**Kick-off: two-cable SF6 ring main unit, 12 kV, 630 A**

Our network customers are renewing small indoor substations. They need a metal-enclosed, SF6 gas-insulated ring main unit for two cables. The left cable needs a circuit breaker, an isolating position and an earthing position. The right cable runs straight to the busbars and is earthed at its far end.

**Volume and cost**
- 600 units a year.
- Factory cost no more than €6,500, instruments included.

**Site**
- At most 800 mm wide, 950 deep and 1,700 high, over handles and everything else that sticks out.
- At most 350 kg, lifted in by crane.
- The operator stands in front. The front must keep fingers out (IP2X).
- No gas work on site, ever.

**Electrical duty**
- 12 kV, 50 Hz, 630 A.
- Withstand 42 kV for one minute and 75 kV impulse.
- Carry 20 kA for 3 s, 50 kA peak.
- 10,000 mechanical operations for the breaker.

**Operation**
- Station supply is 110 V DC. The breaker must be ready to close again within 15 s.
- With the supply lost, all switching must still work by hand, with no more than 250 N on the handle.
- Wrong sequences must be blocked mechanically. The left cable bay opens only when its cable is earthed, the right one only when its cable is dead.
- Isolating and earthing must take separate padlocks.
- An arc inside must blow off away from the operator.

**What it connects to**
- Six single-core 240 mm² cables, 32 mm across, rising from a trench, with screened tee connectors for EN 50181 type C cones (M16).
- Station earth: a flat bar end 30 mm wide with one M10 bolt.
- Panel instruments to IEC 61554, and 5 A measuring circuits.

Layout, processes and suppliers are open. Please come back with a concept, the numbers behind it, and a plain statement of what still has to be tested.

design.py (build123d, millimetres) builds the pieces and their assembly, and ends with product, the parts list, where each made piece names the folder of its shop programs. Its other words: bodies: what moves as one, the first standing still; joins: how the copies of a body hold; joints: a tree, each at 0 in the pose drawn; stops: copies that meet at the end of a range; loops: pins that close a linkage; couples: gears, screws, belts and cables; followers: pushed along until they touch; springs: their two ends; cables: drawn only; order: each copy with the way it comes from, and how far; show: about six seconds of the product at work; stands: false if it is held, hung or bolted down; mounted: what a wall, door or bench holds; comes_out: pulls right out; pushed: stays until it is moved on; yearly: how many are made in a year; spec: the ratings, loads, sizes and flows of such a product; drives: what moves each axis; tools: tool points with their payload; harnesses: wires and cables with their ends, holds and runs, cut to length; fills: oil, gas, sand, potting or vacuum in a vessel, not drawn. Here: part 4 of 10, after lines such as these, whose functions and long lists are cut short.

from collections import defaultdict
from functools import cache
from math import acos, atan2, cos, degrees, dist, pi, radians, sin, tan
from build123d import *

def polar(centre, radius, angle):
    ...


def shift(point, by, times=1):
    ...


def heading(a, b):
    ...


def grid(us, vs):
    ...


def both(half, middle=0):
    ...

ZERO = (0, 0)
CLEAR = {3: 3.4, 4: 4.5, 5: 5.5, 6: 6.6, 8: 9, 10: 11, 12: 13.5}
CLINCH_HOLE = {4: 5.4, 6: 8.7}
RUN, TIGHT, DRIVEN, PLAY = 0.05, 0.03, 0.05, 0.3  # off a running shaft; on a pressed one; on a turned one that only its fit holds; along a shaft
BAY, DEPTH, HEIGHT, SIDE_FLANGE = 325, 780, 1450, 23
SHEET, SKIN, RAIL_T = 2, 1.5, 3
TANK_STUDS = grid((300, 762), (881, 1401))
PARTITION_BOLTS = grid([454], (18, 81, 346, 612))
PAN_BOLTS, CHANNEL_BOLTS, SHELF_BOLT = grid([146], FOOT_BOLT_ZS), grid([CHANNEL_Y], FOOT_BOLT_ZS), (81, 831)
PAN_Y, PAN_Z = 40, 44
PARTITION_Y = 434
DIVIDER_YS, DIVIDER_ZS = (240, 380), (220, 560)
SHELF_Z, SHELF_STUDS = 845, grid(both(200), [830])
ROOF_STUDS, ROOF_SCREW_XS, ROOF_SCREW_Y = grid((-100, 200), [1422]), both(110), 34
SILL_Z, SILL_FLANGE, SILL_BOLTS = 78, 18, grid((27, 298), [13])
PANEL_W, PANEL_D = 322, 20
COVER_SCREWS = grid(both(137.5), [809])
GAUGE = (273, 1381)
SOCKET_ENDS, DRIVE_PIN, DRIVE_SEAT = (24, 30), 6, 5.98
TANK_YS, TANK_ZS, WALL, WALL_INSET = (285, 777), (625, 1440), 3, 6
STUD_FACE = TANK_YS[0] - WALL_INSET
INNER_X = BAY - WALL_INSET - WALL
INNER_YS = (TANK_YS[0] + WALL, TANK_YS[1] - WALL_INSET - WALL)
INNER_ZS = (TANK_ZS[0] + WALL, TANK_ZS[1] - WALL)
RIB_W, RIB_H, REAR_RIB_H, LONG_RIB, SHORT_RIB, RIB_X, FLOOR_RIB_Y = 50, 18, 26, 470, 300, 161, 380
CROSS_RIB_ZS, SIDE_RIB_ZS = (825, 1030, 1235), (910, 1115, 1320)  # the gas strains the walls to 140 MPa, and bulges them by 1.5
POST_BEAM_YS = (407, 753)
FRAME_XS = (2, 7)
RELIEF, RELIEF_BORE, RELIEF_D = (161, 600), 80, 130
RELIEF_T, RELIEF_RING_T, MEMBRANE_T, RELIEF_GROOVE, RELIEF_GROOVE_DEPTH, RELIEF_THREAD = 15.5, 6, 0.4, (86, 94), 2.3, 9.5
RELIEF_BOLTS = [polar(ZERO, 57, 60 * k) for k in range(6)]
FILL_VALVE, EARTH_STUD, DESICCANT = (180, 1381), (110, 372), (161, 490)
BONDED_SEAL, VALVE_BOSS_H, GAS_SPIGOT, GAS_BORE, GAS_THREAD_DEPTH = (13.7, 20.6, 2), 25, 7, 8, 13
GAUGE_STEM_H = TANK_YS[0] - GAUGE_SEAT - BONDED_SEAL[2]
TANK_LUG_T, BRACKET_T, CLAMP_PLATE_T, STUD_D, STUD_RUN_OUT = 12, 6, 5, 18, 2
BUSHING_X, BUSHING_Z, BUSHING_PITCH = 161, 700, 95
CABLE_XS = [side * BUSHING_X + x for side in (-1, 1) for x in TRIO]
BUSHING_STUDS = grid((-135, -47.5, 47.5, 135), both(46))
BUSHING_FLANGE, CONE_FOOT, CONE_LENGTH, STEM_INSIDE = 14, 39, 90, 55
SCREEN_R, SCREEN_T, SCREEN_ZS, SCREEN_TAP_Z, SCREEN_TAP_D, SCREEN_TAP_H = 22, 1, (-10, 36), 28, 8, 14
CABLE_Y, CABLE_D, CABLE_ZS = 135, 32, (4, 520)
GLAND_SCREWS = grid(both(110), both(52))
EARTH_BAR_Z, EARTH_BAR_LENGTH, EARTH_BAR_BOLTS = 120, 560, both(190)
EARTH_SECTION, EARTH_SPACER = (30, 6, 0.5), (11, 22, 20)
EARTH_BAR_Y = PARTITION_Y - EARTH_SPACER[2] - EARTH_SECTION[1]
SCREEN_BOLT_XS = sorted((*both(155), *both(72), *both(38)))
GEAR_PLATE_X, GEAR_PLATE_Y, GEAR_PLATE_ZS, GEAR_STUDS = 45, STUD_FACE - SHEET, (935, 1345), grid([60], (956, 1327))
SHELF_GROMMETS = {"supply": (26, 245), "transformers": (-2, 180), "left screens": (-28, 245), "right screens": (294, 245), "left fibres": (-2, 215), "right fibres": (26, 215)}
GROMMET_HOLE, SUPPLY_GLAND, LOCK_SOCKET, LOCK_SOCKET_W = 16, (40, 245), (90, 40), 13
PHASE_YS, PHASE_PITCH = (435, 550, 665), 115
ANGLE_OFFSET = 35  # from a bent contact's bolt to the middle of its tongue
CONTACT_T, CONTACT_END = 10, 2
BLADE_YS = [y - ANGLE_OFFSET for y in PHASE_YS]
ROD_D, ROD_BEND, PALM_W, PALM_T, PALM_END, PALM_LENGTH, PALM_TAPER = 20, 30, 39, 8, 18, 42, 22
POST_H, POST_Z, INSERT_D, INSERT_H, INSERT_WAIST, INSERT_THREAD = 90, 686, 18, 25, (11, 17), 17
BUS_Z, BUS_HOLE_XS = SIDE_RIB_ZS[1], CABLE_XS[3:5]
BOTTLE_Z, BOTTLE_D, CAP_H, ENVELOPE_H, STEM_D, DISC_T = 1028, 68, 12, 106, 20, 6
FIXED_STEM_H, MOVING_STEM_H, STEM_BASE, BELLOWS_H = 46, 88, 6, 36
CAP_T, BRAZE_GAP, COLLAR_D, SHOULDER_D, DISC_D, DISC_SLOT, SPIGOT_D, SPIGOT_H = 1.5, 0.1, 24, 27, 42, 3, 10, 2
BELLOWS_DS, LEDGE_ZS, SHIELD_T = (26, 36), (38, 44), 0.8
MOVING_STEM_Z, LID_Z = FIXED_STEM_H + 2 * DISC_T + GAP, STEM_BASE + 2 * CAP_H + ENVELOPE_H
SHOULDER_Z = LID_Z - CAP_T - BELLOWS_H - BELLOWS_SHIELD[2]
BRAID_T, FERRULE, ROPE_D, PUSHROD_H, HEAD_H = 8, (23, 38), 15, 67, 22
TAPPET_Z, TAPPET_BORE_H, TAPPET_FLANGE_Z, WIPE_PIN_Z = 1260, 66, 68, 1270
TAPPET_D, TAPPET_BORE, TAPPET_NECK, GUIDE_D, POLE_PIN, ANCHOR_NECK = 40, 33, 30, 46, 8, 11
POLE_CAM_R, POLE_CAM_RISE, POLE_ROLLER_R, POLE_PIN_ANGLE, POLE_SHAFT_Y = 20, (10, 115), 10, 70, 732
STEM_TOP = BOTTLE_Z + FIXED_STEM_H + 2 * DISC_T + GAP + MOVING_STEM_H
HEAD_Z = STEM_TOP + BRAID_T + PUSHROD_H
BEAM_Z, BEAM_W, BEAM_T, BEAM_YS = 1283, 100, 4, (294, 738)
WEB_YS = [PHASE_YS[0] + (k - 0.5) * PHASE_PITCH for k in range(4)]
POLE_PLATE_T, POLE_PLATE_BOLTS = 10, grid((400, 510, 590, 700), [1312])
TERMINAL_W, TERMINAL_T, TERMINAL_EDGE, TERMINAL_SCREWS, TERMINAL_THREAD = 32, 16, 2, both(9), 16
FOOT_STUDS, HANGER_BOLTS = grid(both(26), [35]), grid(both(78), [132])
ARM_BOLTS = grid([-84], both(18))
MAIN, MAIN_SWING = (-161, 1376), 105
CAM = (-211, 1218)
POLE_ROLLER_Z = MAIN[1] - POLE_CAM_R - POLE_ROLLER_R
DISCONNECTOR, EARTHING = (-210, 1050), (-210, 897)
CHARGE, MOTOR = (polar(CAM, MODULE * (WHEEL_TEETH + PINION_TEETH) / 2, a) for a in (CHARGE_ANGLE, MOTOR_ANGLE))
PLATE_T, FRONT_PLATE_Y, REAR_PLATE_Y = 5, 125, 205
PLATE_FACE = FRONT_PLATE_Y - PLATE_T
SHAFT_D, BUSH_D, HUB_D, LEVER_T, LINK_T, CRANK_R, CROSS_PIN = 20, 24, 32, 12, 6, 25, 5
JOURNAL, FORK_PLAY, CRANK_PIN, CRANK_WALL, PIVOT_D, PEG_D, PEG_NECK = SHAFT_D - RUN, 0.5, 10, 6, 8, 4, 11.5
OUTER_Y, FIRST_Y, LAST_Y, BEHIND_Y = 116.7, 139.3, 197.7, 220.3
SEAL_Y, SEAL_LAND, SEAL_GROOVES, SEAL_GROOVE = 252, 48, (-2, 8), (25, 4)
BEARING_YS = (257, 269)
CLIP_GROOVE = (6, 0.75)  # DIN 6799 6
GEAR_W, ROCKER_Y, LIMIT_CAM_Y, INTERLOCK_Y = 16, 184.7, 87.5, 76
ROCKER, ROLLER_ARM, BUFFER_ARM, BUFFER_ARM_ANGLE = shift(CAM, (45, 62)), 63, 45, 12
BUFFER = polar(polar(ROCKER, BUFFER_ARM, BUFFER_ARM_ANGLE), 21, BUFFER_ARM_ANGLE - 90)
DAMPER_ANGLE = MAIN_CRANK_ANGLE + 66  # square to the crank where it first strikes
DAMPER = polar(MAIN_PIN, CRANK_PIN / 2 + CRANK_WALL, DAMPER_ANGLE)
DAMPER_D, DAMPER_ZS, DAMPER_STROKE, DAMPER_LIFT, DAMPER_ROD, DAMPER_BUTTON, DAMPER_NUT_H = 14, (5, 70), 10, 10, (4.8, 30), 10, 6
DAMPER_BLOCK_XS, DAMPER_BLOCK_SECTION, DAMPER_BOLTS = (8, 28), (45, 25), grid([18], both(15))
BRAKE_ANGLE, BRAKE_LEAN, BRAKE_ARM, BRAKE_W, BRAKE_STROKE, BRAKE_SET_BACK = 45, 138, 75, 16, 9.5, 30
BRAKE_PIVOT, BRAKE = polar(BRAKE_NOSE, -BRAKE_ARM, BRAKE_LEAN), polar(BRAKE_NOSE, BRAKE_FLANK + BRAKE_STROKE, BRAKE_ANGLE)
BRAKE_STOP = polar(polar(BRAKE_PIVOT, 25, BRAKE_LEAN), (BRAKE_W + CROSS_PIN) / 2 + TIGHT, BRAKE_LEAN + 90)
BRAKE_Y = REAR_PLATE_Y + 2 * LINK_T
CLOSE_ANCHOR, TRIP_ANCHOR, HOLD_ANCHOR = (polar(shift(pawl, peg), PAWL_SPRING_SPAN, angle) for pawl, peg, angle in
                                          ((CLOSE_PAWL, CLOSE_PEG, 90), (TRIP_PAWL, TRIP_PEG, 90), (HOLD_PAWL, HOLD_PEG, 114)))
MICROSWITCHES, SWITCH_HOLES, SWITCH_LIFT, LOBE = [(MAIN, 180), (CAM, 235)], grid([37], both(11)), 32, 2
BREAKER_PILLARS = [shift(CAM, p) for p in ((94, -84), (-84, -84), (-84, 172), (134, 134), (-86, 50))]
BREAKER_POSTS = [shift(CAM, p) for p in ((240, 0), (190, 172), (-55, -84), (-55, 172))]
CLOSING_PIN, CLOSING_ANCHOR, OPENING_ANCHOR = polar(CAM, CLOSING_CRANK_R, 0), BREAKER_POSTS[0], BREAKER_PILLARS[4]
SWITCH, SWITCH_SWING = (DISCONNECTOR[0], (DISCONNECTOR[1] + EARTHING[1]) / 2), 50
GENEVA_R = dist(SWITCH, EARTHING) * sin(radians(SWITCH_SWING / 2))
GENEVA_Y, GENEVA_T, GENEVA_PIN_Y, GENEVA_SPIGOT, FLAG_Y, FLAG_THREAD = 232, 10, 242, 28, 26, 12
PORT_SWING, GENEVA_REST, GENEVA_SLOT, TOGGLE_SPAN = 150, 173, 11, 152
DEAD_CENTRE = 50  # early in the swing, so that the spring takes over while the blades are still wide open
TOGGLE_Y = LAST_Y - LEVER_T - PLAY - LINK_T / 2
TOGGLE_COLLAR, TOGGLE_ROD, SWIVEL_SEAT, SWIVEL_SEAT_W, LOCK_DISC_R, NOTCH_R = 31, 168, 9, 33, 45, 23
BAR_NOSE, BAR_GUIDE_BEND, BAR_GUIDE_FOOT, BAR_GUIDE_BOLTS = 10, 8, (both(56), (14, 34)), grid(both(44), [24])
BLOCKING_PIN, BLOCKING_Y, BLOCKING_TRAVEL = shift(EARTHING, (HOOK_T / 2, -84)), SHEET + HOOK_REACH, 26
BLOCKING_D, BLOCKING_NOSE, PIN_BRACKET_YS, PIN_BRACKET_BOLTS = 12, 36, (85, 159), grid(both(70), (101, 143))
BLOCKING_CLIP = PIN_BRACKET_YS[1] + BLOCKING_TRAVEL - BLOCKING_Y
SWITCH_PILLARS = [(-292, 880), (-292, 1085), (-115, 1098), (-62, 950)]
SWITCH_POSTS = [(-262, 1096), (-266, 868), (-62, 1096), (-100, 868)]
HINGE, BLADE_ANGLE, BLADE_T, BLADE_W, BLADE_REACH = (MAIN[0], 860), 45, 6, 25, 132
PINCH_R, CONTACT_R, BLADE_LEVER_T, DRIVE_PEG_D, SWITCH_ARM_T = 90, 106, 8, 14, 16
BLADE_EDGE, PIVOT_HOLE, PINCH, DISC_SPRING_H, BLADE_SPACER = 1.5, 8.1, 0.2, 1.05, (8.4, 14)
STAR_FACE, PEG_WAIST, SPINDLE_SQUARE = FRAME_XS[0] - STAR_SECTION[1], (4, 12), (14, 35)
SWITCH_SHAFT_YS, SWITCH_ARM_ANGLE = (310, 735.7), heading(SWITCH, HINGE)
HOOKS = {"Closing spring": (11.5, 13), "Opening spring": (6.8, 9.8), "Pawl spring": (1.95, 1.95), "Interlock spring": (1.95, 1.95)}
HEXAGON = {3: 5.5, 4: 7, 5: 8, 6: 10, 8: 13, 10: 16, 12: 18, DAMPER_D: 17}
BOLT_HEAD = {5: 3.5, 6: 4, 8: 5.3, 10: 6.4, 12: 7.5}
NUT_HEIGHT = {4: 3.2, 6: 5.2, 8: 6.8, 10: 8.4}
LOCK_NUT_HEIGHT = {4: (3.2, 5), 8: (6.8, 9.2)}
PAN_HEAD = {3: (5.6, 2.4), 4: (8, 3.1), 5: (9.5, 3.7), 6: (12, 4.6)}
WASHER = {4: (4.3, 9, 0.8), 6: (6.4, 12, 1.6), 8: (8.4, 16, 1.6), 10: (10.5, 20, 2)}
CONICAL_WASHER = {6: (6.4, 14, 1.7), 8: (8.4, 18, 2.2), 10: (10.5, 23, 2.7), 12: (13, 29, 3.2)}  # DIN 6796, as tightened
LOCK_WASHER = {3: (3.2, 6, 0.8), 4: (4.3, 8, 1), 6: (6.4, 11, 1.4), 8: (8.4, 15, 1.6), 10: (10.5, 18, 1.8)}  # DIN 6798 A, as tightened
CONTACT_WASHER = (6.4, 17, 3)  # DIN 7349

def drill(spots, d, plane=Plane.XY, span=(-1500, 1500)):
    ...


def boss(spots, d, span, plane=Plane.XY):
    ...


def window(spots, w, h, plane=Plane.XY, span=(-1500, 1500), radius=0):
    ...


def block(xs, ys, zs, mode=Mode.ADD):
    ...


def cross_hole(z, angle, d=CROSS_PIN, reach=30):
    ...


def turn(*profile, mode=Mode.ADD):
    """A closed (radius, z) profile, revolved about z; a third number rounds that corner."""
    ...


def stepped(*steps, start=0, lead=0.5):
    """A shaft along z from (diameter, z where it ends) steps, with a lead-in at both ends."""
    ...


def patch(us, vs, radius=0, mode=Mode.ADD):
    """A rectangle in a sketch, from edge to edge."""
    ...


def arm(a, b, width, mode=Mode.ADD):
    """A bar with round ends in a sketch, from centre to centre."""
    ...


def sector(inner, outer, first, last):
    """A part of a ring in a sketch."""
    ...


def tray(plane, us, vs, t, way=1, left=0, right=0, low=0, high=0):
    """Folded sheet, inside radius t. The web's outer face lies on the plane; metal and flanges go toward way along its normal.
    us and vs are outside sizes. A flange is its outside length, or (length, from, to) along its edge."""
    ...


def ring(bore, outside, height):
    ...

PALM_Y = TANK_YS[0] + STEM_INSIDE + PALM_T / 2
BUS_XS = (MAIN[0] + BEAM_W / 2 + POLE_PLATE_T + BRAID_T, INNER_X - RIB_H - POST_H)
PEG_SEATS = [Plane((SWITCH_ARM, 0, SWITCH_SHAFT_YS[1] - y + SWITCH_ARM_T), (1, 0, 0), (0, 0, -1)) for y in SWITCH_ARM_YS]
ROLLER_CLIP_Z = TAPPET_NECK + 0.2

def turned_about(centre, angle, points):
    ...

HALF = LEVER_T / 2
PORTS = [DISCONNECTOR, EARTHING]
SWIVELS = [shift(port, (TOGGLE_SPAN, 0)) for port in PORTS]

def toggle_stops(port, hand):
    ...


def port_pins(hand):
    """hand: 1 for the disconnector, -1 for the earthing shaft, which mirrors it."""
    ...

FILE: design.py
@cache
def make_swivel():
    """Origin: on the toggle rod's axis; the spring's seat looks toward -x."""
    rear, front = TOGGLE_Y - REAR_PLATE_Y + PLATE_T, TOGGLE_Y - FRONT_PLATE_Y
    with BuildPart() as part:
        stepped((12 - RUN, rear + PLAY), (30, 18), (18, front - PLAY), (12 - RUN, front + PLATE_T), start=rear - PLATE_T)
        block((-16, -SWIVEL_SEAT), both(16), both(SWIVEL_SEAT_W / 2), Mode.SUBTRACT)
        cross_hole(0, 0, 14)
    return part.part


@cache
def make_lock_hub():
    with BuildPart() as part:
        stepped((HUB_D, LEVER_T))
        drill([ZERO], SHAFT_D)
        cross_hole(HALF, 0)
    return part.part


def make_lock_disc():
    with BuildPart() as part:
        with BuildSketch():
            Circle(LOCK_DISC_R)
            for angle in (90, 90 - PORT_SWING):
                arm(polar(ZERO, NOTCH_R, angle), polar(ZERO, 60, angle), BAR_NOSE + 4, Mode.SUBTRACT)
        extrude(amount=LINK_T)
        drill([ZERO], SHAFT_D + 0.2)
    return part.part


def make_lock_sector():
    """Stands in front of the cover's hook until the cable is earthed."""
    with BuildPart() as part:
        with BuildSketch() as blank:
            Circle(22)
            sector(72, 92, -96, 20)
            for angle in (-90, -38, 14):
                arm(ZERO, polar(ZERO, 80, angle), 14)
            fillet(blank.vertices().sort_by_distance((0, 0, 0))[-2:], 3)
        extrude(amount=LINK_T)
        drill([ZERO], SHAFT_D + 0.2)
    return part.part


def make_blocking_pin():
    """Follows the cover's hook out and stands in the lock sector's way back, so that an open bay stays earthed. Origin: its tip."""
    groove = BLOCKING_CLIP + CLIP_GROOVE[1]
    with BuildPart() as part:
        stepped((BLOCKING_D - RUN, BLOCKING_NOSE), (PIVOT_D - RUN, BLOCKING_CLIP), (CLIP_GROOVE[0], groove), (PIVOT_D - RUN, groove + 3))
    return part.part


def make_pin_bracket():
    """Guides the blocking pin. Origin: under the shelf, over the pin's axis."""
    axis = [(0, BLOCKING_PIN[1] - SHELF_Z + SHEET)]
    with BuildPart() as part:
        tray(Plane.XY, both(80), PIN_BRACKET_YS, RAIL_T, -1, low=42, high=42)
        drill(PIN_BRACKET_BOLTS, CLEAR[6])
        drill(axis, PIVOT_D + 0.2, Plane.XZ)
        drill(axis, BLOCKING_D + 0.2, Plane.XZ, (-PIN_BRACKET_YS[0] - RAIL_T, 0))
    return part.part


# ---------------------------------------------------------------- Standard parts

def hexagon(size, height):
    with BuildSketch() as flats:
        RegularPolygon(HEXAGON[size] / 2, 6, major_radius=False)
    extrude(flats.sketch, height)


@cache
def make_bolt(size, length):
    with BuildPart() as part:
        hexagon(size, BOLT_HEAD[size])
        boss([ZERO], size, (-length, 0))
    return part.part


@cache
def make_screw(size, length):
    d, height = PAN_HEAD[size]
    with BuildPart() as part:
        turn((0, -length), (size / 2, -length), (size / 2, 0), (d / 2, 0), (d / 2, 0.45 * height), (0.3 * d, height), (0, height))
        for w, h in ((size, size / 5), (size / 5, size)):
            window([ZERO], w, h, span=(height / 2, height))
    return part.part


@cache
def make_set_screw(size, length):
    with BuildPart() as part:
        stepped((size, 0), start=-length)
        with BuildSketch():
            RegularPolygon(size / 4, 6, major_radius=False)
        extrude(amount=-size / 2, mode=Mode.SUBTRACT)
    return part.part


@cache
def make_nut(size):
    with BuildPart() as part:
        hexagon(size, NUT_HEIGHT[size])
        drill([ZERO], size)
    return part.part


@cache
def make_lock_nut(size):
    with BuildPart() as part:
        hexagon(size, LOCK_NUT_HEIGHT[size][0])
        boss([ZERO], 0.88 * HEXAGON[size], (0, LOCK_NUT_HEIGHT[size][1]))
        drill([ZERO], size)
    return part.part


@cache
def make_washer(size):
    return ring(*WASHER[size])


@cache
def make_contact_washer():
    return ring(*CONTACT_WASHER)


@cache
def make_lock_washer(size):
    bore, outside, height = LOCK_WASHER[size]
    with BuildPart() as part:
        with BuildSketch():
            Circle(outside / 2)
            Circle(bore / 2, mode=Mode.SUBTRACT)
            with PolarLocations(outside / 2, 12):
                Rectangle(0.4 * size, 0.1 * size, mode=Mode.SUBTRACT)
        extrude(amount=height)
    return part.part


@cache
def make_conical_washer(size):
    bore, outside, height = CONICAL_WASHER[size]
    with BuildPart() as part:
        turn((bore / 2, 0.2), (outside / 2 - 2, 0), (outside / 2, 0), (outside / 2, height - 0.2), (bore / 2 + 2, height), (bore / 2, height))
    return part.part


@cache
def make_circlip(groove, band, lug, t):
    """band and lug count outward from the groove's floor: they are negative on a ring for a bore."""
    r = groove / 2
    gap, end = degrees(2 / r), degrees(6.5 / r)
    with BuildPart() as part:
        with BuildSketch():
            sector(r, r + band, gap, 360 - gap)
            for s in (-1, 1):
                sector(r, r + lug, s * gap, s * end)
        extrude(amount=t, dir=(0, 0, 1))
        drill([polar(ZERO, r + 0.6 * lug, s * (gap + end) / 2) for s in (-1, 1)], 2)
    return part.part


@cache
def make_wave_washer():
    return ring(4.3, 9, 0.5)


@cache
def make_clinch_nut(size):
    d, height = {4: (7.9, 2), 6: (11, 4)}[size]
    with BuildPart() as part:
        boss([ZERO], d, (0, height))
        boss([ZERO], CLINCH_HOLE[size], (-0.9, 0))
        drill([ZERO], size)
    return part.part


@cache
def make_roll_pin(d, length):
    with BuildPart() as part:
        stepped((d + 2 * TIGHT, length), lead=d / 10)
    return part.part


@cache
def make_drive_pin():
    with BuildPart() as part:
        stepped((DRIVE_PIN + 0.01, 0), start=-20)  # 6 m6
    return part.part


@cache
def make_weld_stud(size, length):
    with BuildPart() as part:
        boss([ZERO], size, (0, length))
        chamfer(part.edges().sort_by(Axis.Z)[-1], size / 10)
    return part.part


@cache
def make_stud(size, length):
    with BuildPart() as part:
        stepped((size, 0), start=-length)
    return part.part


@cache
def make_e_clip():
    with BuildPart() as part:
        with BuildSketch():
            Circle(6)
            Circle(3, mode=Mode.SUBTRACT)
            patch((0, 7), both(2.6), mode=Mode.SUBTRACT)
        extrude(amount=0.7)
    return part.part


@cache
def make_rivet():
    with BuildPart() as part:
        turn((0, -5.2), (2, -4.6), (3.5, -2.8), (2, -2.8), (2, 0), (3.5, 0), (2, 1.8), (0, 2.4))
    return part.part


@cache
def make_o_ring(bore, cord):
    with BuildPart() as part:
        Torus((bore + cord) / 2, cord / 2)
    return part.part


@cache
def make_switch_spacer():
    with BuildPart() as part:
        hexagon(3, SWITCH_LIFT)
        boss([ZERO], 3, (-6, 0))
        drill([ZERO], 3, span=(SWITCH_LIFT - 10, SWITCH_LIFT))
    return part.part


@cache
def make_bearing_inner():
    return ring(20, 27, 12)


@cache
def make_bearing_outer():
    return ring(27.6, 42, 12)


# ================================================================ Where each copy goes, in the order of assembly

RIGHT, LEFT, BACK, FRONT, UP, DOWN = (1, 0, 0), (-1, 0, 0), (0, 1, 0), (0, -1, 0), (0, 0, 1), (0, 0, -1)
PLAIN, CONICAL, SERRATED = "Washer", "Conical washer", "Lock washer"
places, bodies, benches, joins, springs, order = defaultdict(list), defaultdict(list, frame=[]), {}, [], [], []


def against(way):
    return tuple(-v for v in way)


def radial(angle):
    return (cos(radians(angle)), 0, sin(radians(angle)))


def at_y(point, y):
    return (point[0], y, point[1])


def facing(point, out, x_dir=None):
    return Location(Plane(origin=point, x_dir=x_dir, z_dir=out))


def front(point, y, angle=0):
    """Places a piece that is drawn as seen from the front."""
    return facing(at_y(point, y), FRONT, radial(angle))


def put(steps, names, way=None, travel=60, via=(), **words):
    """way and travel: the first move out of its place; via: the moves that follow."""
    if via:
        words["path"] = [shift((0, 0, 0), way, travel), *via]
    elif way:
        words.update({"from": way, "travel": travel})
    steps.append({"put": names, **words})


def copies(piece, ats, body=None, **joined):
    """Adds copies of a piece; weld="Plate-1" and the like join each of them to that copy."""
    names = []
    for at in ats if isinstance(ats, list) else [ats]:
        places[piece].append(at)
        names.append(f"{piece}-{len(places[piece])}")
    if body:
        bodies[body] += names
    joins.extend([name, other, how] for name in names for how, others in joined.items() for other in ([others] if isinstance(others, str) else others))
    return names


def fit(steps, piece, ats, way=None, travel=60, body=None, via=(), **joined):
    """One step of the order. Gives the last copy's name."""
    names = copies(piece, ats, body, **joined)
    put(steps, names, way, travel, via)
    return names[-1]


def aside(steps, name):
    steps.append({"group": name, "steps": benches.setdefault(name, [])})
    return benches[name]


def washers(steps, kind, size, spots, out, travel, body, via):
    """Gives the spots on top of the washers."""
    if not kind:
        return spots
    fit(steps, f"{kind} M{size}", [facing(p, out) for p in spots], out, travel, body, via)
    return [shift(p, out, {PLAIN: WASHER, CONICAL: CONICAL_WASHER, SERRATED: LOCK_WASHER}[kind][size][2]) for p in spots]


def nuts(steps, size, spots, out, body=None, kind="Nut", washer=PLAIN, via=()):
    seats = washers(steps, washer, size, spots, out, 25, body, via)
    return fit(steps, f"{kind} M{size}", [facing(p, out) for p in seats], out, 20, body, via)


def bolts(steps, size, length, spots, out, grip=0, body=None, kind="Bolt", washer=PLAIN, via=(), nuts_via=(), nuts_on=None):
    """Heads at these spots of the face that looks toward out; with a grip, nuts behind."""
    seats = washers(steps, washer, size, spots, out, length + 2, body, via)
    last = fit(steps, f"{kind} M{size}x{length}", [facing(p, out) for p in seats], out, length + 2, body, via)
    if grip:
        nuts(steps, size, [shift(p, out, -grip) for p in spots], against(out), body, washer=nuts_on, via=nuts_via)
    return last


def screws(steps, size, length, spots, out, grip=0, body=None, washer=None):
    return bolts(steps, size, length, spots, out, grip, body, "Screw", washer)


def with_nuts(steps, piece, at, rows, way=None, travel=60, via=()):
    """A sheet with clinch nuts; rows are (size, spots on the nuts' side of the sheet, the way that side looks)."""
    bench = aside(steps, piece.lower())
    name = fit(bench, piece, at)
    for size, spots, out in rows:
        fit(bench, f"Clinch nut M{size}", [facing(p, out) for p in spots], out, 10, press=name)
    put(steps, ["@" + piece.lower()], way, travel, via)
    return bench


def side_nuts(size, spots):
    return [(size, [(s * (BAY - SHEET), *p) for p in spots], (-s, 0, 0)) for s in (-1, 1)]

def cross_pin(steps, centre, y, angle, body, through, d=CROSS_PIN, travel=HUB_D + 2):
    way, length = radial(angle), HUB_D - 2
    fit(steps, f"Roll pin {d}x{length}", facing(shift(at_y(centre, y), way, -length / 2), way), way, travel, body, press=through)


def pinned(steps, piece, at, shaft_name, centre, pin, body, way=FRONT, travel=150):
    """Slides a hub onto its shaft and drives the cross pin, which is (y, angle) or (y, angle, diameter)."""
    name = fit(steps, piece, at, way, travel, body)
    cross_pin(steps, centre, *pin[:2], body, [shaft_name, name], *pin[2:])
    return name


def spring(steps, piece, start, end, way, travel=40):
    """From (body, point) to (body, point): its seats, or the middles of its pins."""
    # It goes in free, and is squeezed or stretched to its fitted length by what follows it
    hooks = HOOKS.get(piece, (0, 0))
    along = tuple((Vector(end[1]) - Vector(start[1])).normalized())
    first, last = shift(start[1], along, -hooks[0]), shift(end[1], along, hooks[1])
    name = fit(steps, piece, facing(first, along, None if along[1] else Vector(BACK).cross(Vector(along))), way, travel, None if "frame" in (start[0], end[0]) else start[0])
    springs.append({"copy": name, "from": [start[0], first], "to": [end[0], last]})
    return name


OUT_BACK, OUT_FRONT = (0, 520, 0), (0, -420, 0)
OVER_AND_OUT = [(0, 0, 30), OUT_BACK]

# ---------------------------------------------------------------- Base

bench = with_nuts(order, "Floor pan", Pos(), [
    (6, [(x + dx, CABLE_Y + dy, PAN_Z - SHEET) for x in both(BUSHING_X) for dx, dy in GLAND_SCREWS] + [(0, y, PAN_Z - SHEET) for y in DIVIDER_YS], DOWN),
    (6, [(s * x, PAN_Y + SHEET, z) for s in (-1, 1) for x, z in SILL_BOLTS], BACK),
    (6, [(s * x, PARTITION_Y - SHEET, z) for s in (-1, 1) for x, z in SILL_BOLTS], FRONT), *side_nuts(6, PAN_BOLTS)])
fit(bench, "Supply gland", Pos(*SUPPLY_GLAND, PAN_Z), UP)
fit(bench, "Gland nut", facing((*SUPPLY_GLAND, PAN_Z - SHEET), DOWN), DOWN)
with_nuts(order, "Partition", Pos(0, PARTITION_Y, 0), [(6, [(0, PARTITION_Y + SHEET, z) for z in DIVIDER_ZS], BACK), *side_nuts(6, PARTITION_BOLTS)], BACK)
bolts(order, 6, 12, [(s * x, PARTITION_Y + SHEET, z) for s in (-1, 1) for x, z in SILL_BOLTS], BACK)
fit(order, "Earth spacer", [front((x, EARTH_BAR_Z), PARTITION_Y) for x in (*EARTH_BAR_BOLTS, EARTH_STUD[0])], FRONT)
bench = aside(order, "earth bar")
fit(bench, "Earth bar", front((0, EARTH_BAR_Z), EARTH_BAR_Y + EARTH_SECTION[1]))
bolts(bench, 10, 35, [(x, EARTH_BAR_Y + EARTH_SECTION[1], EARTH_BAR_Z) for x in SCREEN_BOLT_XS], BACK, grip=EARTH_SECTION[1])
screen_bolts = bench[-2]["put"]
put(order, ["@earth bar"], FRONT)
bolts(order, 10, 45, [(x, EARTH_BAR_Y, EARTH_BAR_Z) for x in EARTH_BAR_BOLTS], FRONT, grip=28)
fit(order, "Divider", Pos(), FRONT, 450)
bolts(order, 6, 12, [(0, y, PAN_Z + SHEET) for y in DIVIDER_YS], UP)
bolts(order, 6, 12, [(0, PARTITION_Y - SHEET, z) for z in DIVIDER_ZS], FRONT)
fit(order, "Left sill", Pos(0, PAN_Y, 0), FRONT)
fit(order, "Right sill", Pos(0, PAN_Y, 0), FRONT)
bolts(order, 6, 12, [(s * x, PAN_Y - SHEET, z) for s in (-1, 1) for x, z in SILL_BOLTS], FRONT)
fit(order, "Gland plate", [Pos(x, CABLE_Y, PAN_Z) for x in both(BUSHING_X)], UP)
bolts(order, 6, 12, [(x + dx, CABLE_Y + dy, PAN_Z + SHEET) for x in both(BUSHING_X) for dx, dy in GLAND_SCREWS], UP)
fit(order, "Grommet", [Pos(x, CABLE_Y, PAN_Z) for x in CABLE_XS], UP)

# ---------------------------------------------------------------- Tank weldment

tank = aside(order, "tank")
SHELL = fit(tank, "Tank shell", Pos(0, TANK_YS[0], 0))
fit(tank, "Centre frame", facing((FRAME_XS[0], 0, 0), RIGHT, BACK), BACK, 520, weld=SHELL)
fit(tank, "Short rib", [facing((x, INNER_YS[0], z), BACK, RIGHT) for x, z in grid(both(RIB_X), CROSS_RIB_ZS)], BACK, 520, weld=SHELL)
fit(tank, "Short rib", [Pos(x, FLOOR_RIB_Y, INNER_ZS[0]) for x in both(RIB_X)], UP, weld=SHELL)
fit(tank, "Long rib", [facing((x, sum(INNER_YS) / 2, INNER_ZS[1]), DOWN, BACK) for x in both(RIB_X)], DOWN, weld=SHELL)
beam = fit(tank, "Post beam", facing((HINGE[0], sum(POST_BEAM_YS) / 2, INNER_ZS[0]), UP, BACK), BACK, 420, weld=SHELL)
fit(tank, "Weld stud M10x14", [Pos(HINGE[0], y, POST_Z) for y in PHASE_YS], UP, weld=beam)
fit(tank, "Tank lug", [front(shift((MAIN[0], BEAM_Z), p), BEAM_YS[1], 90) for p in HANGER_BOLTS], BACK, weld=SHELL)
fit(tank, "Weld stud M10x20", [facing(at_y(shift((MAIN[0], BEAM_Z), p), INNER_YS[0]), BACK) for p in FOOT_STUDS], BACK, weld=SHELL)
fit(tank, "Weld stud M8x14", [Pos(x, DESICCANT[1], INNER_ZS[0]) for x in both(77, DESICCANT[0])], UP, weld=SHELL)
fit(tank, "Seal housing", [front(axis, TANK_YS[0]) for axis in (MAIN, SWITCH)], FRONT, weld=SHELL)
fit(tank, "Valve boss", front(FILL_VALVE, TANK_YS[0]), FRONT, weld=SHELL)
fit(tank, "Gauge stem", front(GAUGE, TANK_YS[0]), FRONT, weld=SHELL)
fit(tank, "Mechanism post", [front(p, TANK_YS[0]) for p in BREAKER_POSTS[1:] + SWITCH_POSTS], FRONT, weld=SHELL)
fit(tank, "Anchor post", front(CLOSING_ANCHOR, TANK_YS[0]), FRONT, weld=SHELL)
fit(tank, "Tank stud", [front(p, TANK_YS[0]) for p in GEAR_STUDS + SHELF_STUDS + ROOF_STUDS], FRONT, weld=SHELL)
clamp_studs = [shift((x, BUSHING_Z), p) for x in both(BUSHING_X) for p in BUSHING_STUDS]
fit(tank, "Clamp stud", [front(p, TANK_YS[0]) for p in clamp_studs], FRONT, weld=SHELL)
fit(tank, "Weld stud M10x20", facing((*EARTH_STUD, TANK_ZS[0]), DOWN), DOWN, weld=SHELL)
relief = facing((*RELIEF, TANK_ZS[0]), DOWN, RIGHT)
fit(tank, "Relief flange", relief, DOWN, weld=SHELL)
for s, hand in ((-1, "left"), (1, "right")):
    bench, inward = aside(tank, f"{hand} wall"), (-s, 0, 0)
    wall = fit(bench, "Tank side", facing((s * (INNER_X + WALL / 2) - WALL / 2, INNER_YS[0], INNER_ZS[0]), RIGHT, BACK), weld=SHELL)
    ribs = copies("Long rib", [facing((s * INNER_X, sum(INNER_YS) / 2, z), inward, BACK) for z in SIDE_RIB_ZS], weld=wall)
    put(bench, ribs, inward)
    fit(bench, "Tank stud", [facing((s * (INNER_X + WALL), *p), (s, 0, 0)) for p in TANK_STUDS], (s, 0, 0), weld=wall)
    if s > 0:
        fit(bench, "Weld stud M10x14", [facing((INNER_X - RIB_H, y, BUS_Z), LEFT) for y in PHASE_YS], LEFT, weld=ribs[1])
    else:
        fit(bench, "Tank lug", [front(shift(SWITCH, p), BEAM_YS[1], 180) for p in ARM_BOLTS], RIGHT, weld=wall)
    put(tank, [f"@{hand} wall"], (s, 0, 0), 80)

# ---------------------------------------------------------------- Bushings, seals and gas fittings

# Bushings, posts, pushrods and the switch shaft are cast round their inserts in the mould, not slid over them
for k, x in enumerate(CABLE_XS, 1):
    bench, seat = aside(tank, f"bushing {k}"), front((x, BUSHING_Z), TANK_YS[0])
    inserts = [*copies("Bushing stem", seat), *copies("Bushing screen", seat)]
    put(bench, inserts[:])
    inserts.append(fit(bench, "Screen terminal", Pos(x, TANK_YS[0] - SCREEN_TAP_Z, BUSHING_Z + SCREEN_R), UP, solder=inserts[1]))
    fit(bench, "Bushing", seat, FRONT, 200, overmould=inserts)
    fit(bench, "Bushing seal", seat * Pos(0, 0, 1.55), BACK, 80)
    put(tank, [f"@bushing {k}"], FRONT, 120)
fit(tank, "Bushing plate", [front((x, BUSHING_Z), TANK_YS[0] - BUSHING_FLANGE) for x in both(BUSHING_X)], FRONT, 150)
nuts(tank, 8, [at_y(p, TANK_YS[0] - BUSHING_FLANGE - CLAMP_PLATE_T) for p in clamp_studs], FRONT, washer=CONICAL)
for z in SEAL_GROOVES:
    fit(tank, "Shaft seal", [front(axis, TANK_YS[0] - z) for axis in (MAIN, SWITCH)], FRONT)
fit(tank, "Relief seal", relief * Pos(0, 0, RELIEF_T - RELIEF_GROOVE_DEPTH / 2), DOWN)
fit(tank, "Bursting disc", relief * Pos(0, 0, RELIEF_T), DOWN)
fit(tank, "Relief ring", relief * Pos(0, 0, RELIEF_T + MEMBRANE_T), DOWN)
bolts(tank, 6, 16, [(*shift(RELIEF, p), TANK_ZS[0] - RELIEF_T - MEMBRANE_T - RELIEF_RING_T) for p in RELIEF_BOLTS], DOWN, washer=CONICAL)
fit(tank, "Bonded seal", [front(FILL_VALVE, TANK_YS[0] - VALVE_BOSS_H), front(GAUGE, TANK_YS[0] - GAUGE_STEM_H)], FRONT)
fit(tank, "Fill valve", front(FILL_VALVE, TANK_YS[0] - VALVE_BOSS_H - BONDED_SEAL[2]), FRONT)
# Dial and glass come fixed in the bought gauge, by screws and a rolled bezel
put(tank, copies("Gauge", front(GAUGE, 0)) + copies("Gauge dial", front(GAUGE, 0), glue="Gauge-1") + copies("Gauge glass", front(GAUGE, 0), glue="Gauge-1"), FRONT)


def post_insulator(foot, out):
    k = len(places["Post insulator"]) + 1
    bench = aside(tank, f"post {k}")
    inserts = copies("Insert", [facing(foot, out), facing(shift(foot, out, POST_H), against(out))])
    put(bench, inserts)
    fit(bench, "Post insulator", facing(foot, out), BACK, overmould=inserts)
    put(tank, [f"@post {k}"], out, 30)


# ---------------------------------------------------------------- Three-position switch

for y in PHASE_YS:
    post_insulator((HINGE[0], y, POST_Z), UP)
    post_insulator((INNER_X - RIB_H, y, BUS_Z), LEFT)
for piece, x in (("Front feeder", CABLE_XS[1]), ("Middle feeder", CABLE_XS[0]), ("Rear feeder", CABLE_XS[2])):
    fit(tank, piece, Pos(x, PALM_Y, BUSHING_Z), UP, 110, via=[OUT_BACK])
bolts(tank, 12, 30, [(x, PALM_Y + PALM_T / 2, BUSHING_Z) for x in CABLE_XS[:3]], BACK, washer=CONICAL, via=[(0, 0, 20), (45, 0, 0), OUT_BACK])
fit(tank, "Star bar", facing((FRAME_XS[0], PHASE_YS[1], HINGE[1]), LEFT, BACK), LEFT, 30)
fit(tank, "Earth contact", [facing((STAR_FACE, y, HINGE[1]), LEFT, UP) for y in PHASE_YS], LEFT, 30)
bolts(tank, 10, 35, [(STAR_FACE - CONTACT_T, y, HINGE[1]) for y in PHASE_YS], LEFT, grip=23, washer=CONICAL, via=OVER_AND_OUT)
bench = aside(tank, "switch shaft")
seat = front(SWITCH, SWITCH_SHAFT_YS[1], SWITCH_ARM_ANGLE)
SPINDLE, = copies("Switch spindle", front(SWITCH, SWITCH_SHAFT_YS[0], SWITCH_ARM_ANGLE), "switch shaft")
inserts = [SPINDLE, *copies("Drive peg", [seat * peg.location for peg in PEG_SEATS], "switch shaft")]
put(bench, inserts)
fit(bench, "Switch shaft", seat, BACK, body="switch shaft", overmould=inserts)
put(tank, ["@switch shaft"], BACK, 560)
bench = aside(tank, "bearing arm")
holder = fit(bench, "Bearing arm", front(SWITCH, BEAM_YS[1] + BRACKET_T))
fit(bench, "Bush", front(SWITCH, BEAM_YS[1]), FRONT, press=holder)
put(tank, ["@bearing arm"], BACK)
bolts(tank, 8, 20, [at_y(shift(SWITCH, p), BEAM_YS[1] + BRACKET_T) for p in ARM_BOLTS], BACK, washer=CONICAL)
for k, y in enumerate(BLADE_YS, 1):
    bench, body, half = aside(tank, f"blades {k}"), f"blades {k}", CONTACT_T / 2 + BLADE_T
    axes, foot = [HINGE, polar(HINGE, PINCH_R, BLADE_ANGLE)], (HINGE[0], y + ANGLE_OFFSET, POST_Z + POST_H + PALM_T)
    fit(bench, "Hinge contact", Pos(foot))
    fit(bench, "Blade", front(HINGE, y + half, BLADE_ANGLE), BACK, body=body)
    fit(bench, "Blade spacer", front(axes[1], y + CONTACT_T / 2), FRONT, body=body)
    fit(bench, "Blade", front(HINGE, y - CONTACT_T / 2, BLADE_ANGLE), FRONT, body=body)
    fit(bench, "Blade lever", front(HINGE, y - half, BLADE_ANGLE), FRONT, body=body)
    for out, face in ((FRONT, y - half - BLADE_LEVER_T), (BACK, y + half)):
        fit(bench, "Disc spring", [facing(at_y(p, face), out) for p in axes], out, body=body)
    bolts(bench, 8, 45, [at_y(p, y - half - BLADE_LEVER_T - DISC_SPRING_H) for p in axes], FRONT, body=body, washer=None)
    nuts(bench, 8, [at_y(p, y + half + DISC_SPRING_H) for p in axes], BACK, body, "Lock nut", washer=None)
    put(tank, [f"@blades {k}"], BACK, 10, [(50, 0, 15), OUT_BACK])
    bolts(tank, 10, 35, [shift(foot, UP, CONTACT_T)], UP, washer=CONICAL, via=[(50, 0, 0), OUT_BACK])

# ---------------------------------------------------------------- Vacuum breaker, built on its beam

breaker = aside(tank, "breaker")
beam = fit(breaker, "Pole beam", Pos(MAIN[0], 0, BEAM_Z))
webs = [fit(breaker, "Beam web", front(MAIN, y), UP, weld=beam) for y in WEB_YS]
fit(breaker, "Beam foot", front((MAIN[0], BEAM_Z), BEAM_YS[0]), FRONT, weld=beam)
fit(breaker, "Beam hanger", front((MAIN[0], BEAM_Z), BEAM_YS[1] + BRACKET_T), BACK, weld=beam)
for web, y in zip(webs, WEB_YS):
    fit(breaker, "Bush", front(MAIN, y - 3), FRONT, 30, press=web)
fit(breaker, "Tappet guide", [Pos(MAIN[0], y, BEAM_Z + BEAM_T) for y in PHASE_YS], UP, 130, press=beam)
wipe_pins = []
for k, y in enumerate(PHASE_YS, 1):
    tappet, contact = f"tappet {k}", f"contact {k}"
    spring(breaker, "Return spring", ("frame", (MAIN[0], y, BEAM_Z + BEAM_T + 3)), (tappet, (MAIN[0], y, TAPPET_Z + TAPPET_FLANGE_Z)), UP, 130)
    fit(breaker, "Tappet", Pos(MAIN[0], y, TAPPET_Z), UP, 150, tappet)
    fit(breaker, "Pole roller", front((MAIN[0], POLE_ROLLER_Z), y + HALF), UP, 80, f"pole roller {k}")
    fit(breaker, "Roller pin", facing((MAIN[0], y - TAPPET_NECK / 2, POLE_ROLLER_Z), BACK), FRONT, 34, tappet, via=[(0, 0, 8), (20, 0, 0), (60, 0, 60)])
    fit(breaker, "E clip", facing((MAIN[0], y - TAPPET_NECK / 2 + ROLLER_CLIP_Z + 0.02, POLE_ROLLER_Z), BACK, DOWN), UP, 80, tappet)
    spring(breaker, "Contact spring", (contact, (MAIN[0], y, HEAD_Z + HEAD_H)), (tappet, (MAIN[0], y, TAPPET_Z + TAPPET_BORE_H)), DOWN, 90)
    bench = aside(breaker, f"pushrod {k}")
    inserts = copies("Insert", Pos(MAIN[0], y, STEM_TOP + BRAID_T), contact) + copies("Pushrod head", Pos(MAIN[0], y, HEAD_Z), contact)
    put(bench, inserts)
    fit(bench, "Pushrod", Pos(MAIN[0], y, STEM_TOP + BRAID_T), BACK, body=contact, overmould=inserts)
    put(breaker, [f"@pushrod {k}"], DOWN)
    wipe_pins.append(fit(breaker, "Roll pin 8x38", facing((MAIN[0] - 19, y, WIPE_PIN_Z), RIGHT), RIGHT, 80, contact, press=inserts[1]))
cams = [fit(breaker, "Pole cam", front(MAIN, y + HALF), UP, 80, "main shaft") for y in PHASE_YS]
POLE_SHAFT = fit(breaker, "Pole shaft", front(MAIN, POLE_SHAFT_Y), FRONT, 480, "main shaft")
for cam, y in zip(cams, PHASE_YS):
    cross_pin(breaker, MAIN, y, POLE_PIN_ANGLE, "main shaft", [POLE_SHAFT, cam])


def pole_plate(s):
    out, face = (s, 0, 0), MAIN[0] + s * (BEAM_W / 2 + POLE_PLATE_T)
    fit(breaker, "Pole plate", facing((min(face, face - s * POLE_PLATE_T), PHASE_YS[1], BOTTLE_Z), RIGHT, BACK), out)
    bolts(breaker, 8, 25, [(face, *p) for p in POLE_PLATE_BOLTS], out, grip=POLE_PLATE_T + BEAM_T, washer=CONICAL)


pole_plate(1)
for k, y in enumerate(PHASE_YS, 1):
    fit(breaker, "Braid lug", Pos(MAIN[0], y, STEM_TOP), RIGHT, 100, f"contact {k}")
    fit(breaker, "Braid lug", facing((BUS_XS[0] - BRAID_T, y, BUS_Z), RIGHT, UP), RIGHT)
fit(breaker, "Busbar", [Pos(0, y, BUS_Z) for y in PHASE_YS], RIGHT)
bolts(breaker, 10, 40, [(BUS_XS[0] + CONTACT_T, y, BUS_Z) for y in PHASE_YS], RIGHT, grip=CONTACT_T + BRAID_T + POLE_PLATE_T, washer=CONICAL)
for k, y in enumerate(PHASE_YS, 1):
    bench, contact = aside(breaker, f"interrupter {k}"), f"contact {k}"
    level = lambda z: (MAIN[0], y, BOTTLE_Z + z)
    cap = fit(bench, "End cap", Pos(level(STEM_BASE)))
    fit(bench, "Getter", Pos(level(STEM_BASE + CAP_T)), UP, weld=cap)  # spot welded
    stem = fit(bench, "Fixed stem", Pos(level(0)), DOWN, braze=cap)
    fit(bench, "Contact disc", Pos(level(FIXED_STEM_H)), UP, braze=stem)
    envelope = fit(bench, "Envelope", Pos(level(STEM_BASE + CAP_H)), UP, braze=cap)
    fit(bench, "Vapour shield", Pos(level(STEM_BASE + CAP_H + LEDGE_ZS[1])), UP, 110, braze=envelope)
    inner = aside(bench, f"moving stem {k}")
    stem = fit(inner, "Moving stem", Pos(level(MOVING_STEM_Z)), body=contact)
    fit(inner, "Contact disc", facing(level(MOVING_STEM_Z), DOWN), DOWN, body=contact, braze=stem)
    fit(inner, "Bellows shield", Pos(level(SHOULDER_Z)), UP, 70, contact, braze=stem)
    bellows = spring(inner, "Bellows", (contact, level(LID_Z - CAP_T - BELLOWS_H)), ("frame", level(LID_Z - CAP_T)), UP, 70)
    put(bench, [f"@moving stem {k}"], UP, 90)
    cap = fit(bench, "End cap", facing(level(LID_Z), DOWN), UP, braze=[envelope, bellows])
    fit(bench, "Stem guide", Pos(level(LID_Z)), UP, glue=cap)
    fit(bench, "Stud M10x38", Pos(MAIN[0], y, STEM_TOP + BRAID_T + 14), UP, body=contact)
    put(breaker, [f"@interrupter {k}"], DOWN, 220)
fit(breaker, "Terminal bar", [Pos(MAIN[0], y, BOTTLE_Z - TERMINAL_T / 2) for y in PHASE_YS], DOWN)
fit(breaker, "Line contact", [facing((MAIN[0], y, BOTTLE_Z - TERMINAL_T), DOWN, LEFT) for y in PHASE_YS], DOWN)
bolts(breaker, 10, 50, [(MAIN[0], y, BOTTLE_Z - TERMINAL_T - CONTACT_T) for y in PHASE_YS], DOWN, washer=CONICAL)
pole_plate(-1)
for s in (-1, 1):
    bolts(breaker, 6, 25, [(MAIN[0] + s * (BEAM_W / 2 + POLE_PLATE_T), y + dy, BOTTLE_Z - TERMINAL_T / 2) for y in PHASE_YS for dy in TERMINAL_SCREWS], (s, 0, 0), washer=CONICAL)
put(tank, ["@breaker"], BACK, 570)
nuts(tank, 10, [at_y(shift((MAIN[0], BEAM_Z), p), BEAM_YS[0]) for p in FOOT_STUDS], BACK, washer=CONICAL, via=[(0, 0, 30), (110, 0, 0), OUT_BACK])
bolts(tank, 8, 20, [at_y(shift((MAIN[0], BEAM_Z), p), BEAM_YS[1] + BRACKET_T) for p in HANGER_BOLTS], BACK, washer=CONICAL)
for k, (axis, body, journal) in enumerate(((MAIN, "main shaft", POLE_SHAFT), (SWITCH, "switch shaft", SPINDLE)), 1):
    seat, housing = front(axis, BEARING_YS[1]), f"Seal housing-{k}"
    fit(tank, "Shaft circlip", facing(at_y(axis, BEARING_YS[1]), BACK), FRONT, 80, body, snap=journal)
    put(tank, copies("Bearing outer", seat, press=housing) + copies("Bearing inner", seat, body, press=journal), FRONT, 80)
    fit(tank, "Bore circlip", front(axis, BEARING_YS[0], 90), FRONT, 80, snap=housing)
    fit(tank, "Shaft circlip", front(axis, BEARING_YS[0]), FRONT, 80, body, snap=journal)

# ---------------------------------------------------------------- Busbars to the cable bay; the tank is closed and set on the base

bolts(tank, 10, 25, [(BUS_XS[1] - CONTACT_T, y, BUS_Z) for y in PHASE_YS], LEFT, washer=CONICAL, via=OVER_AND_OUT)
for piece, x in (("Front riser", CABLE_XS[4]), ("Middle riser", CABLE_XS[3]), ("Rear riser", CABLE_XS[5])):
    fit(tank, piece, Pos(x, PALM_Y, BUSHING_Z), BACK, 12, via=[(0, 0, -35), OUT_BACK])
bolts(tank, 12, 30, [(x, PALM_Y + PALM_T / 2, BUSHING_Z) for x in CABLE_XS[3:]], BACK, washer=CONICAL)
bolts(tank, 10, 35, [(BUS_HOLE_XS[k != 1], y - CONTACT_T / 2, BUS_Z) for k, y in enumerate(BLADE_YS)], FRONT, grip=CONTACT_T + PALM_T,
      washer=CONICAL, via=OVER_AND_OUT, nuts_via=OVER_AND_OUT, nuts_on=PLAIN)
fit(tank, "Desiccant", Pos(*DESICCANT, INNER_ZS[0]), UP, 30)
nuts(tank, 8, [(x, DESICCANT[1], INNER_ZS[0] + 2) for x in both(77, DESICCANT[0])], UP, washer=CONICAL)
bench = aside(tank, "rear wall")
wall = fit(bench, "Tank back", front((0, INNER_ZS[0]), INNER_YS[1] + WALL), weld=[SHELL, "Tank side-1", "Tank side-2"])
fit(bench, "Rear rib", [front((0, z), INNER_YS[1]) for z in CROSS_RIB_ZS], FRONT, weld=wall)
put(tank, ["@rear wall"], BACK)  # the tank is then leak tested, pumped out and filled through its valve
put(order, ["@tank"], UP, 300)
fit(order, "Earth link", Pos(*EARTH_STUD, TANK_ZS[0]), DOWN, 24, via=[OUT_FRONT])
nuts(order, 10, [(*EARTH_STUD, TANK_ZS[0] - EARTH_SECTION[1])], DOWN, washer=CONICAL)
bolts(order, 10, 50, [(EARTH_STUD[0], EARTH_BAR_Y - EARTH_SECTION[1], EARTH_BAR_Z)], FRONT, grip=34, washer=CONICAL)


# ---------------------------------------------------------------- Three-position mechanism

def rear_plate(steps, piece, origin, axes, pillars):
    plate = fit(steps, piece, front(origin, REAR_PLATE_Y))
    fit(steps, "Bush", [front(axis, REAR_PLATE_Y - PLATE_T) for axis in axes], FRONT, press=plate)
    fit(steps, "Pillar", [front(p, REAR_PLATE_Y - PLATE_T) for p in pillars], FRONT)
    bolts(steps, 8, 20, [at_y(p, REAR_PLATE_Y) for p in pillars], BACK, washer=SERRATED)
    return plate


def front_plate(steps, piece, origin, axes):
    plate = fit(steps, piece, front(origin, FRONT_PLATE_Y))
    fit(steps, "Bush", [facing(at_y(axis, FRONT_PLATE_Y), BACK) for axis in axes], BACK, press=plate)
    return plate


def post(steps, piece, plate, foot, out):
    fit(steps, piece, facing(foot, out), out, 30, press=plate)
    nuts(steps, 8, [shift(foot, out, -PLATE_T)], against(out), washer=SERRATED)


def drive_pin(steps, axis, pins, body, shaft_name, socket):
    """Goes into the last of the shaft's cross holes, and reaches through the wall of this socket."""
    y, angle, _ = pins[-1]
    fit(steps, "Drive pin", facing(at_y(polar(axis, SOCKET_ENDS[socket] / 2, angle), y), radial(angle)), radial(angle), HUB_D, body, press=shaft_name)


bench = aside(order, "geneva wheel")
hub = fit(bench, "Geneva hub", front(SWITCH, GENEVA_Y), body="switch shaft")
fit(bench, "Geneva wheel", front(SWITCH, GENEVA_Y), FRONT, body="switch shaft", weld=hub)
fit(bench, "Flag spindle", front(SWITCH, GENEVA_Y), FRONT, body="switch shaft", press=hub)
put(order, ["@geneva wheel"], FRONT)
cross_pin(order, SWITCH, GENEVA_PIN_Y, 0, "switch shaft", [SPINDLE, hub])
drive = aside(order, "switch mechanism")
rear_plate(drive, "Switch rear plate", SWITCH, PORTS, SWITCH_PILLARS)
port_parts = {}
for body, port, swivel, hand in zip(("disconnector", "earthing"), PORTS, SWIVELS, (1, -1)):
    rest = -hand * DEAD_CENTRE
    eye = polar(port, CRANK_R, rest)
    aim = heading(eye, swivel)
    buffers = []
    for p in toggle_stops(port, hand):
        seat = front(p, REAR_PLATE_Y - PLATE_T)
        bar = fit(drive, "Stop bar", seat, FRONT)
        buffers.append(fit(drive, "Stop buffer", seat, FRONT, 90, press=bar))
    bench = aside(drive, body)
    spindle = fit(bench, f"{body.capitalize()} shaft", front(port, BEHIND_Y), body=body)
    lever = pinned(bench, "Crank", front(port, LAST_Y, rest), spindle, port, port_pins(hand)[1], body, BACK)
    put(drive, ["@" + body], FRONT, 120)
    bench = aside(drive, f"{body} toggle")
    rod = fit(bench, "Toggle rod", facing(at_y(eye, TOGGLE_Y), radial(aim), radial(aim - 90)), body=f"{body} rod")
    toggle = spring(bench, "Toggle spring", (f"{body} rod", at_y(polar(eye, TOGGLE_COLLAR, aim), TOGGLE_Y)),
                    (f"{body} swivel", at_y(polar(swivel, -SWIVEL_SEAT, aim), TOGGLE_Y)), radial(aim), 150)
    joins.append([toggle, rod, "press"])
    fit(bench, "Swivel", front(swivel, TOGGLE_Y, aim), radial(aim), body=f"{body} swivel")
    put(drive, [f"@{body} toggle"], FRONT, 220)
    fit(drive, "Link pin", front(eye, LAST_Y), FRONT, 200, body, press=lever)
    port_parts[body] = {"shaft": spindle, "crank": lever, "stops": buffers, "eye": eye, "swivel": swivel, "aim": aim}
bench = aside(drive, "switch front plate")
front_plate(bench, "Switch front plate", SWITCH, PORTS)
fit(bench, "Bar guide", Pos(at_y(DISCONNECTOR, PLATE_FACE)), FRONT)
bolts(bench, 8, 20, [at_y(shift(DISCONNECTOR, p), PLATE_FACE - PLATE_T) for p in BAR_GUIDE_BOLTS], FRONT, grip=2 * PLATE_T, washer=None, nuts_on=SERRATED)
put(drive, ["@switch front plate"], FRONT, 130)
bolts(drive, 8, 20, [at_y(p, PLATE_FACE) for p in SWITCH_PILLARS], FRONT, washer=SERRATED)
for (body, parts), port, hand in zip(port_parts.items(), PORTS, (1, -1)):
    bench = aside(drive, f"{body} crank")
    lever = fit(bench, "Geneva crank", front(port, BEHIND_Y, hand * GENEVA_REST), body=body)
    parts["pin"] = fit(bench, "Crank pin", facing(at_y(polar(port, GENEVA_R, hand * GENEVA_REST), BEHIND_Y - LEVER_T), BACK), FRONT, body=body, press=lever)
    put(drive, [f"@{body} crank"], BACK)
    cross_pin(drive, port, *port_pins(hand)[0], body, [parts["shaft"], lever])
put(order, ["@switch mechanism"], FRONT, 260)
bolts(order, 8, 20, [at_y(p, REAR_PLATE_Y - PLATE_T) for p in SWITCH_POSTS], FRONT, washer=SERRATED)
bracket_nuts = [(BLOCKING_PIN[0] + x, y, SHELF_Z) for x, y in PIN_BRACKET_BOLTS]
shelf = with_nuts(order, "Shelf", Pos(0, 0, SHELF_Z), [(6, [(middle + x, PANEL_D + SHEET, z) for middle in both(BAY / 2) for x, z in COVER_SCREWS], BACK),
                                                      (6, bracket_nuts, UP), *side_nuts(6, [SHELF_BOLT])], FRONT, 320)
bench = aside(shelf, "cover interlock")
fit(bench, "Pin bracket", Pos(BLOCKING_PIN[0], 0, SHELF_Z - SHEET))
spring(bench, "Blocking spring", ("frame", at_y(BLOCKING_PIN, PIN_BRACKET_YS[1] - RAIL_T)), ("blocking pin", at_y(BLOCKING_PIN, BLOCKING_Y + BLOCKING_NOSE)), DOWN)
fit(bench, "Blocking pin", facing(at_y(BLOCKING_PIN, BLOCKING_Y), BACK), FRONT, 110, "blocking pin")
blocking_clip = fit(bench, "E clip", facing(at_y(BLOCKING_PIN, BLOCKING_Y + BLOCKING_CLIP), BACK, UP), DOWN, 25, "blocking pin")
put(shelf, ["@cover interlock"], DOWN)
bolts(shelf, 6, 12, [shift(p, DOWN, SHEET + RAIL_T) for p in bracket_nuts], DOWN, washer=SERRATED)
nuts(order, 8, [at_y(p, STUD_FACE - SHEET) for p in SHELF_STUDS], FRONT, via=[(0, 0, -50), OUT_FRONT])
fit(order, "Wire grommet", [Pos(*p, SHELF_Z - SHEET) for p in SHELF_GROMMETS.values()], UP, 20)
fit(order, "Lock socket", Pos(*LOCK_SOCKET, SHELF_Z), UP, 20, snap="Shelf-1")

# ---------------------------------------------------------------- Breaker mechanism

drive = aside(order, "breaker mechanism")
BREAKER_AXES = [CAM, MAIN, ROCKER, CHARGE]
plate = rear_plate(drive, "Breaker rear plate", CAM, BREAKER_AXES, BREAKER_PILLARS)


def damper(body, home, angle, face, out, set_back=0, extended=0):
    """On the plate's face that looks toward out; home is where its button ends when pushed in. Gives that point and the damper's way."""
    seat, point, way = polar(home, set_back, angle), shift(at_y(home, face), out, DAMPER_LIFT), radial(angle)
    bench = aside(drive, body)
    fit(bench, "Damper block", facing(at_y(seat, face), out, way))
    put(bench, copies("Damper", facing(point, way)) + copies("Damper rod", facing(shift(point, way, -extended), way), body), way, 70)
    fit(bench, "Damper nut", facing(shift(point, way, set_back + DAMPER_BLOCK_XS[1]), way, radial(angle + 90)), way)
    put(drive, ["@" + body], out)
    bolts(drive, 8, 20, [shift(at_y(p, face), out, -PLATE_T) for p in turned_about(seat, angle, DAMPER_BOLTS)], against(out), washer=SERRATED)
    return point, way


DAMPER_AT, DAMPER_WAY = damper("damper", DAMPER, DAMPER_ANGLE, REAR_PLATE_Y - PLATE_T, FRONT)
BRAKE_AT, BRAKE_WAY = damper("closing damper", BRAKE, BRAKE_ANGLE, REAR_PLATE_Y, BACK, BRAKE_SET_BACK, BRAKE_STROKE)
post(drive, "Short pivot", plate, at_y(BRAKE_PIVOT, REAR_PLATE_Y), BACK)
brake_stop = fit(drive, "Roll pin 5x20", facing(at_y(BRAKE_STOP, REAR_PLATE_Y - PLATE_T), BACK), BACK, press=plate)
fit(drive, "Brake lever", front(BRAKE_PIVOT, BRAKE_Y, BRAKE_LEAN), BACK, body="brake lever")
fit(drive, "E clip", facing(at_y(BRAKE_PIVOT, BRAKE_Y + 0.22), BACK, DOWN), UP, 15)
dowel = fit(drive, "Roll pin 10x36", front(BUFFER, REAR_PLATE_Y), FRONT, press=plate)
fit(drive, "Buffer", front(BUFFER, ROCKER_Y + 1), FRONT, press=dowel)
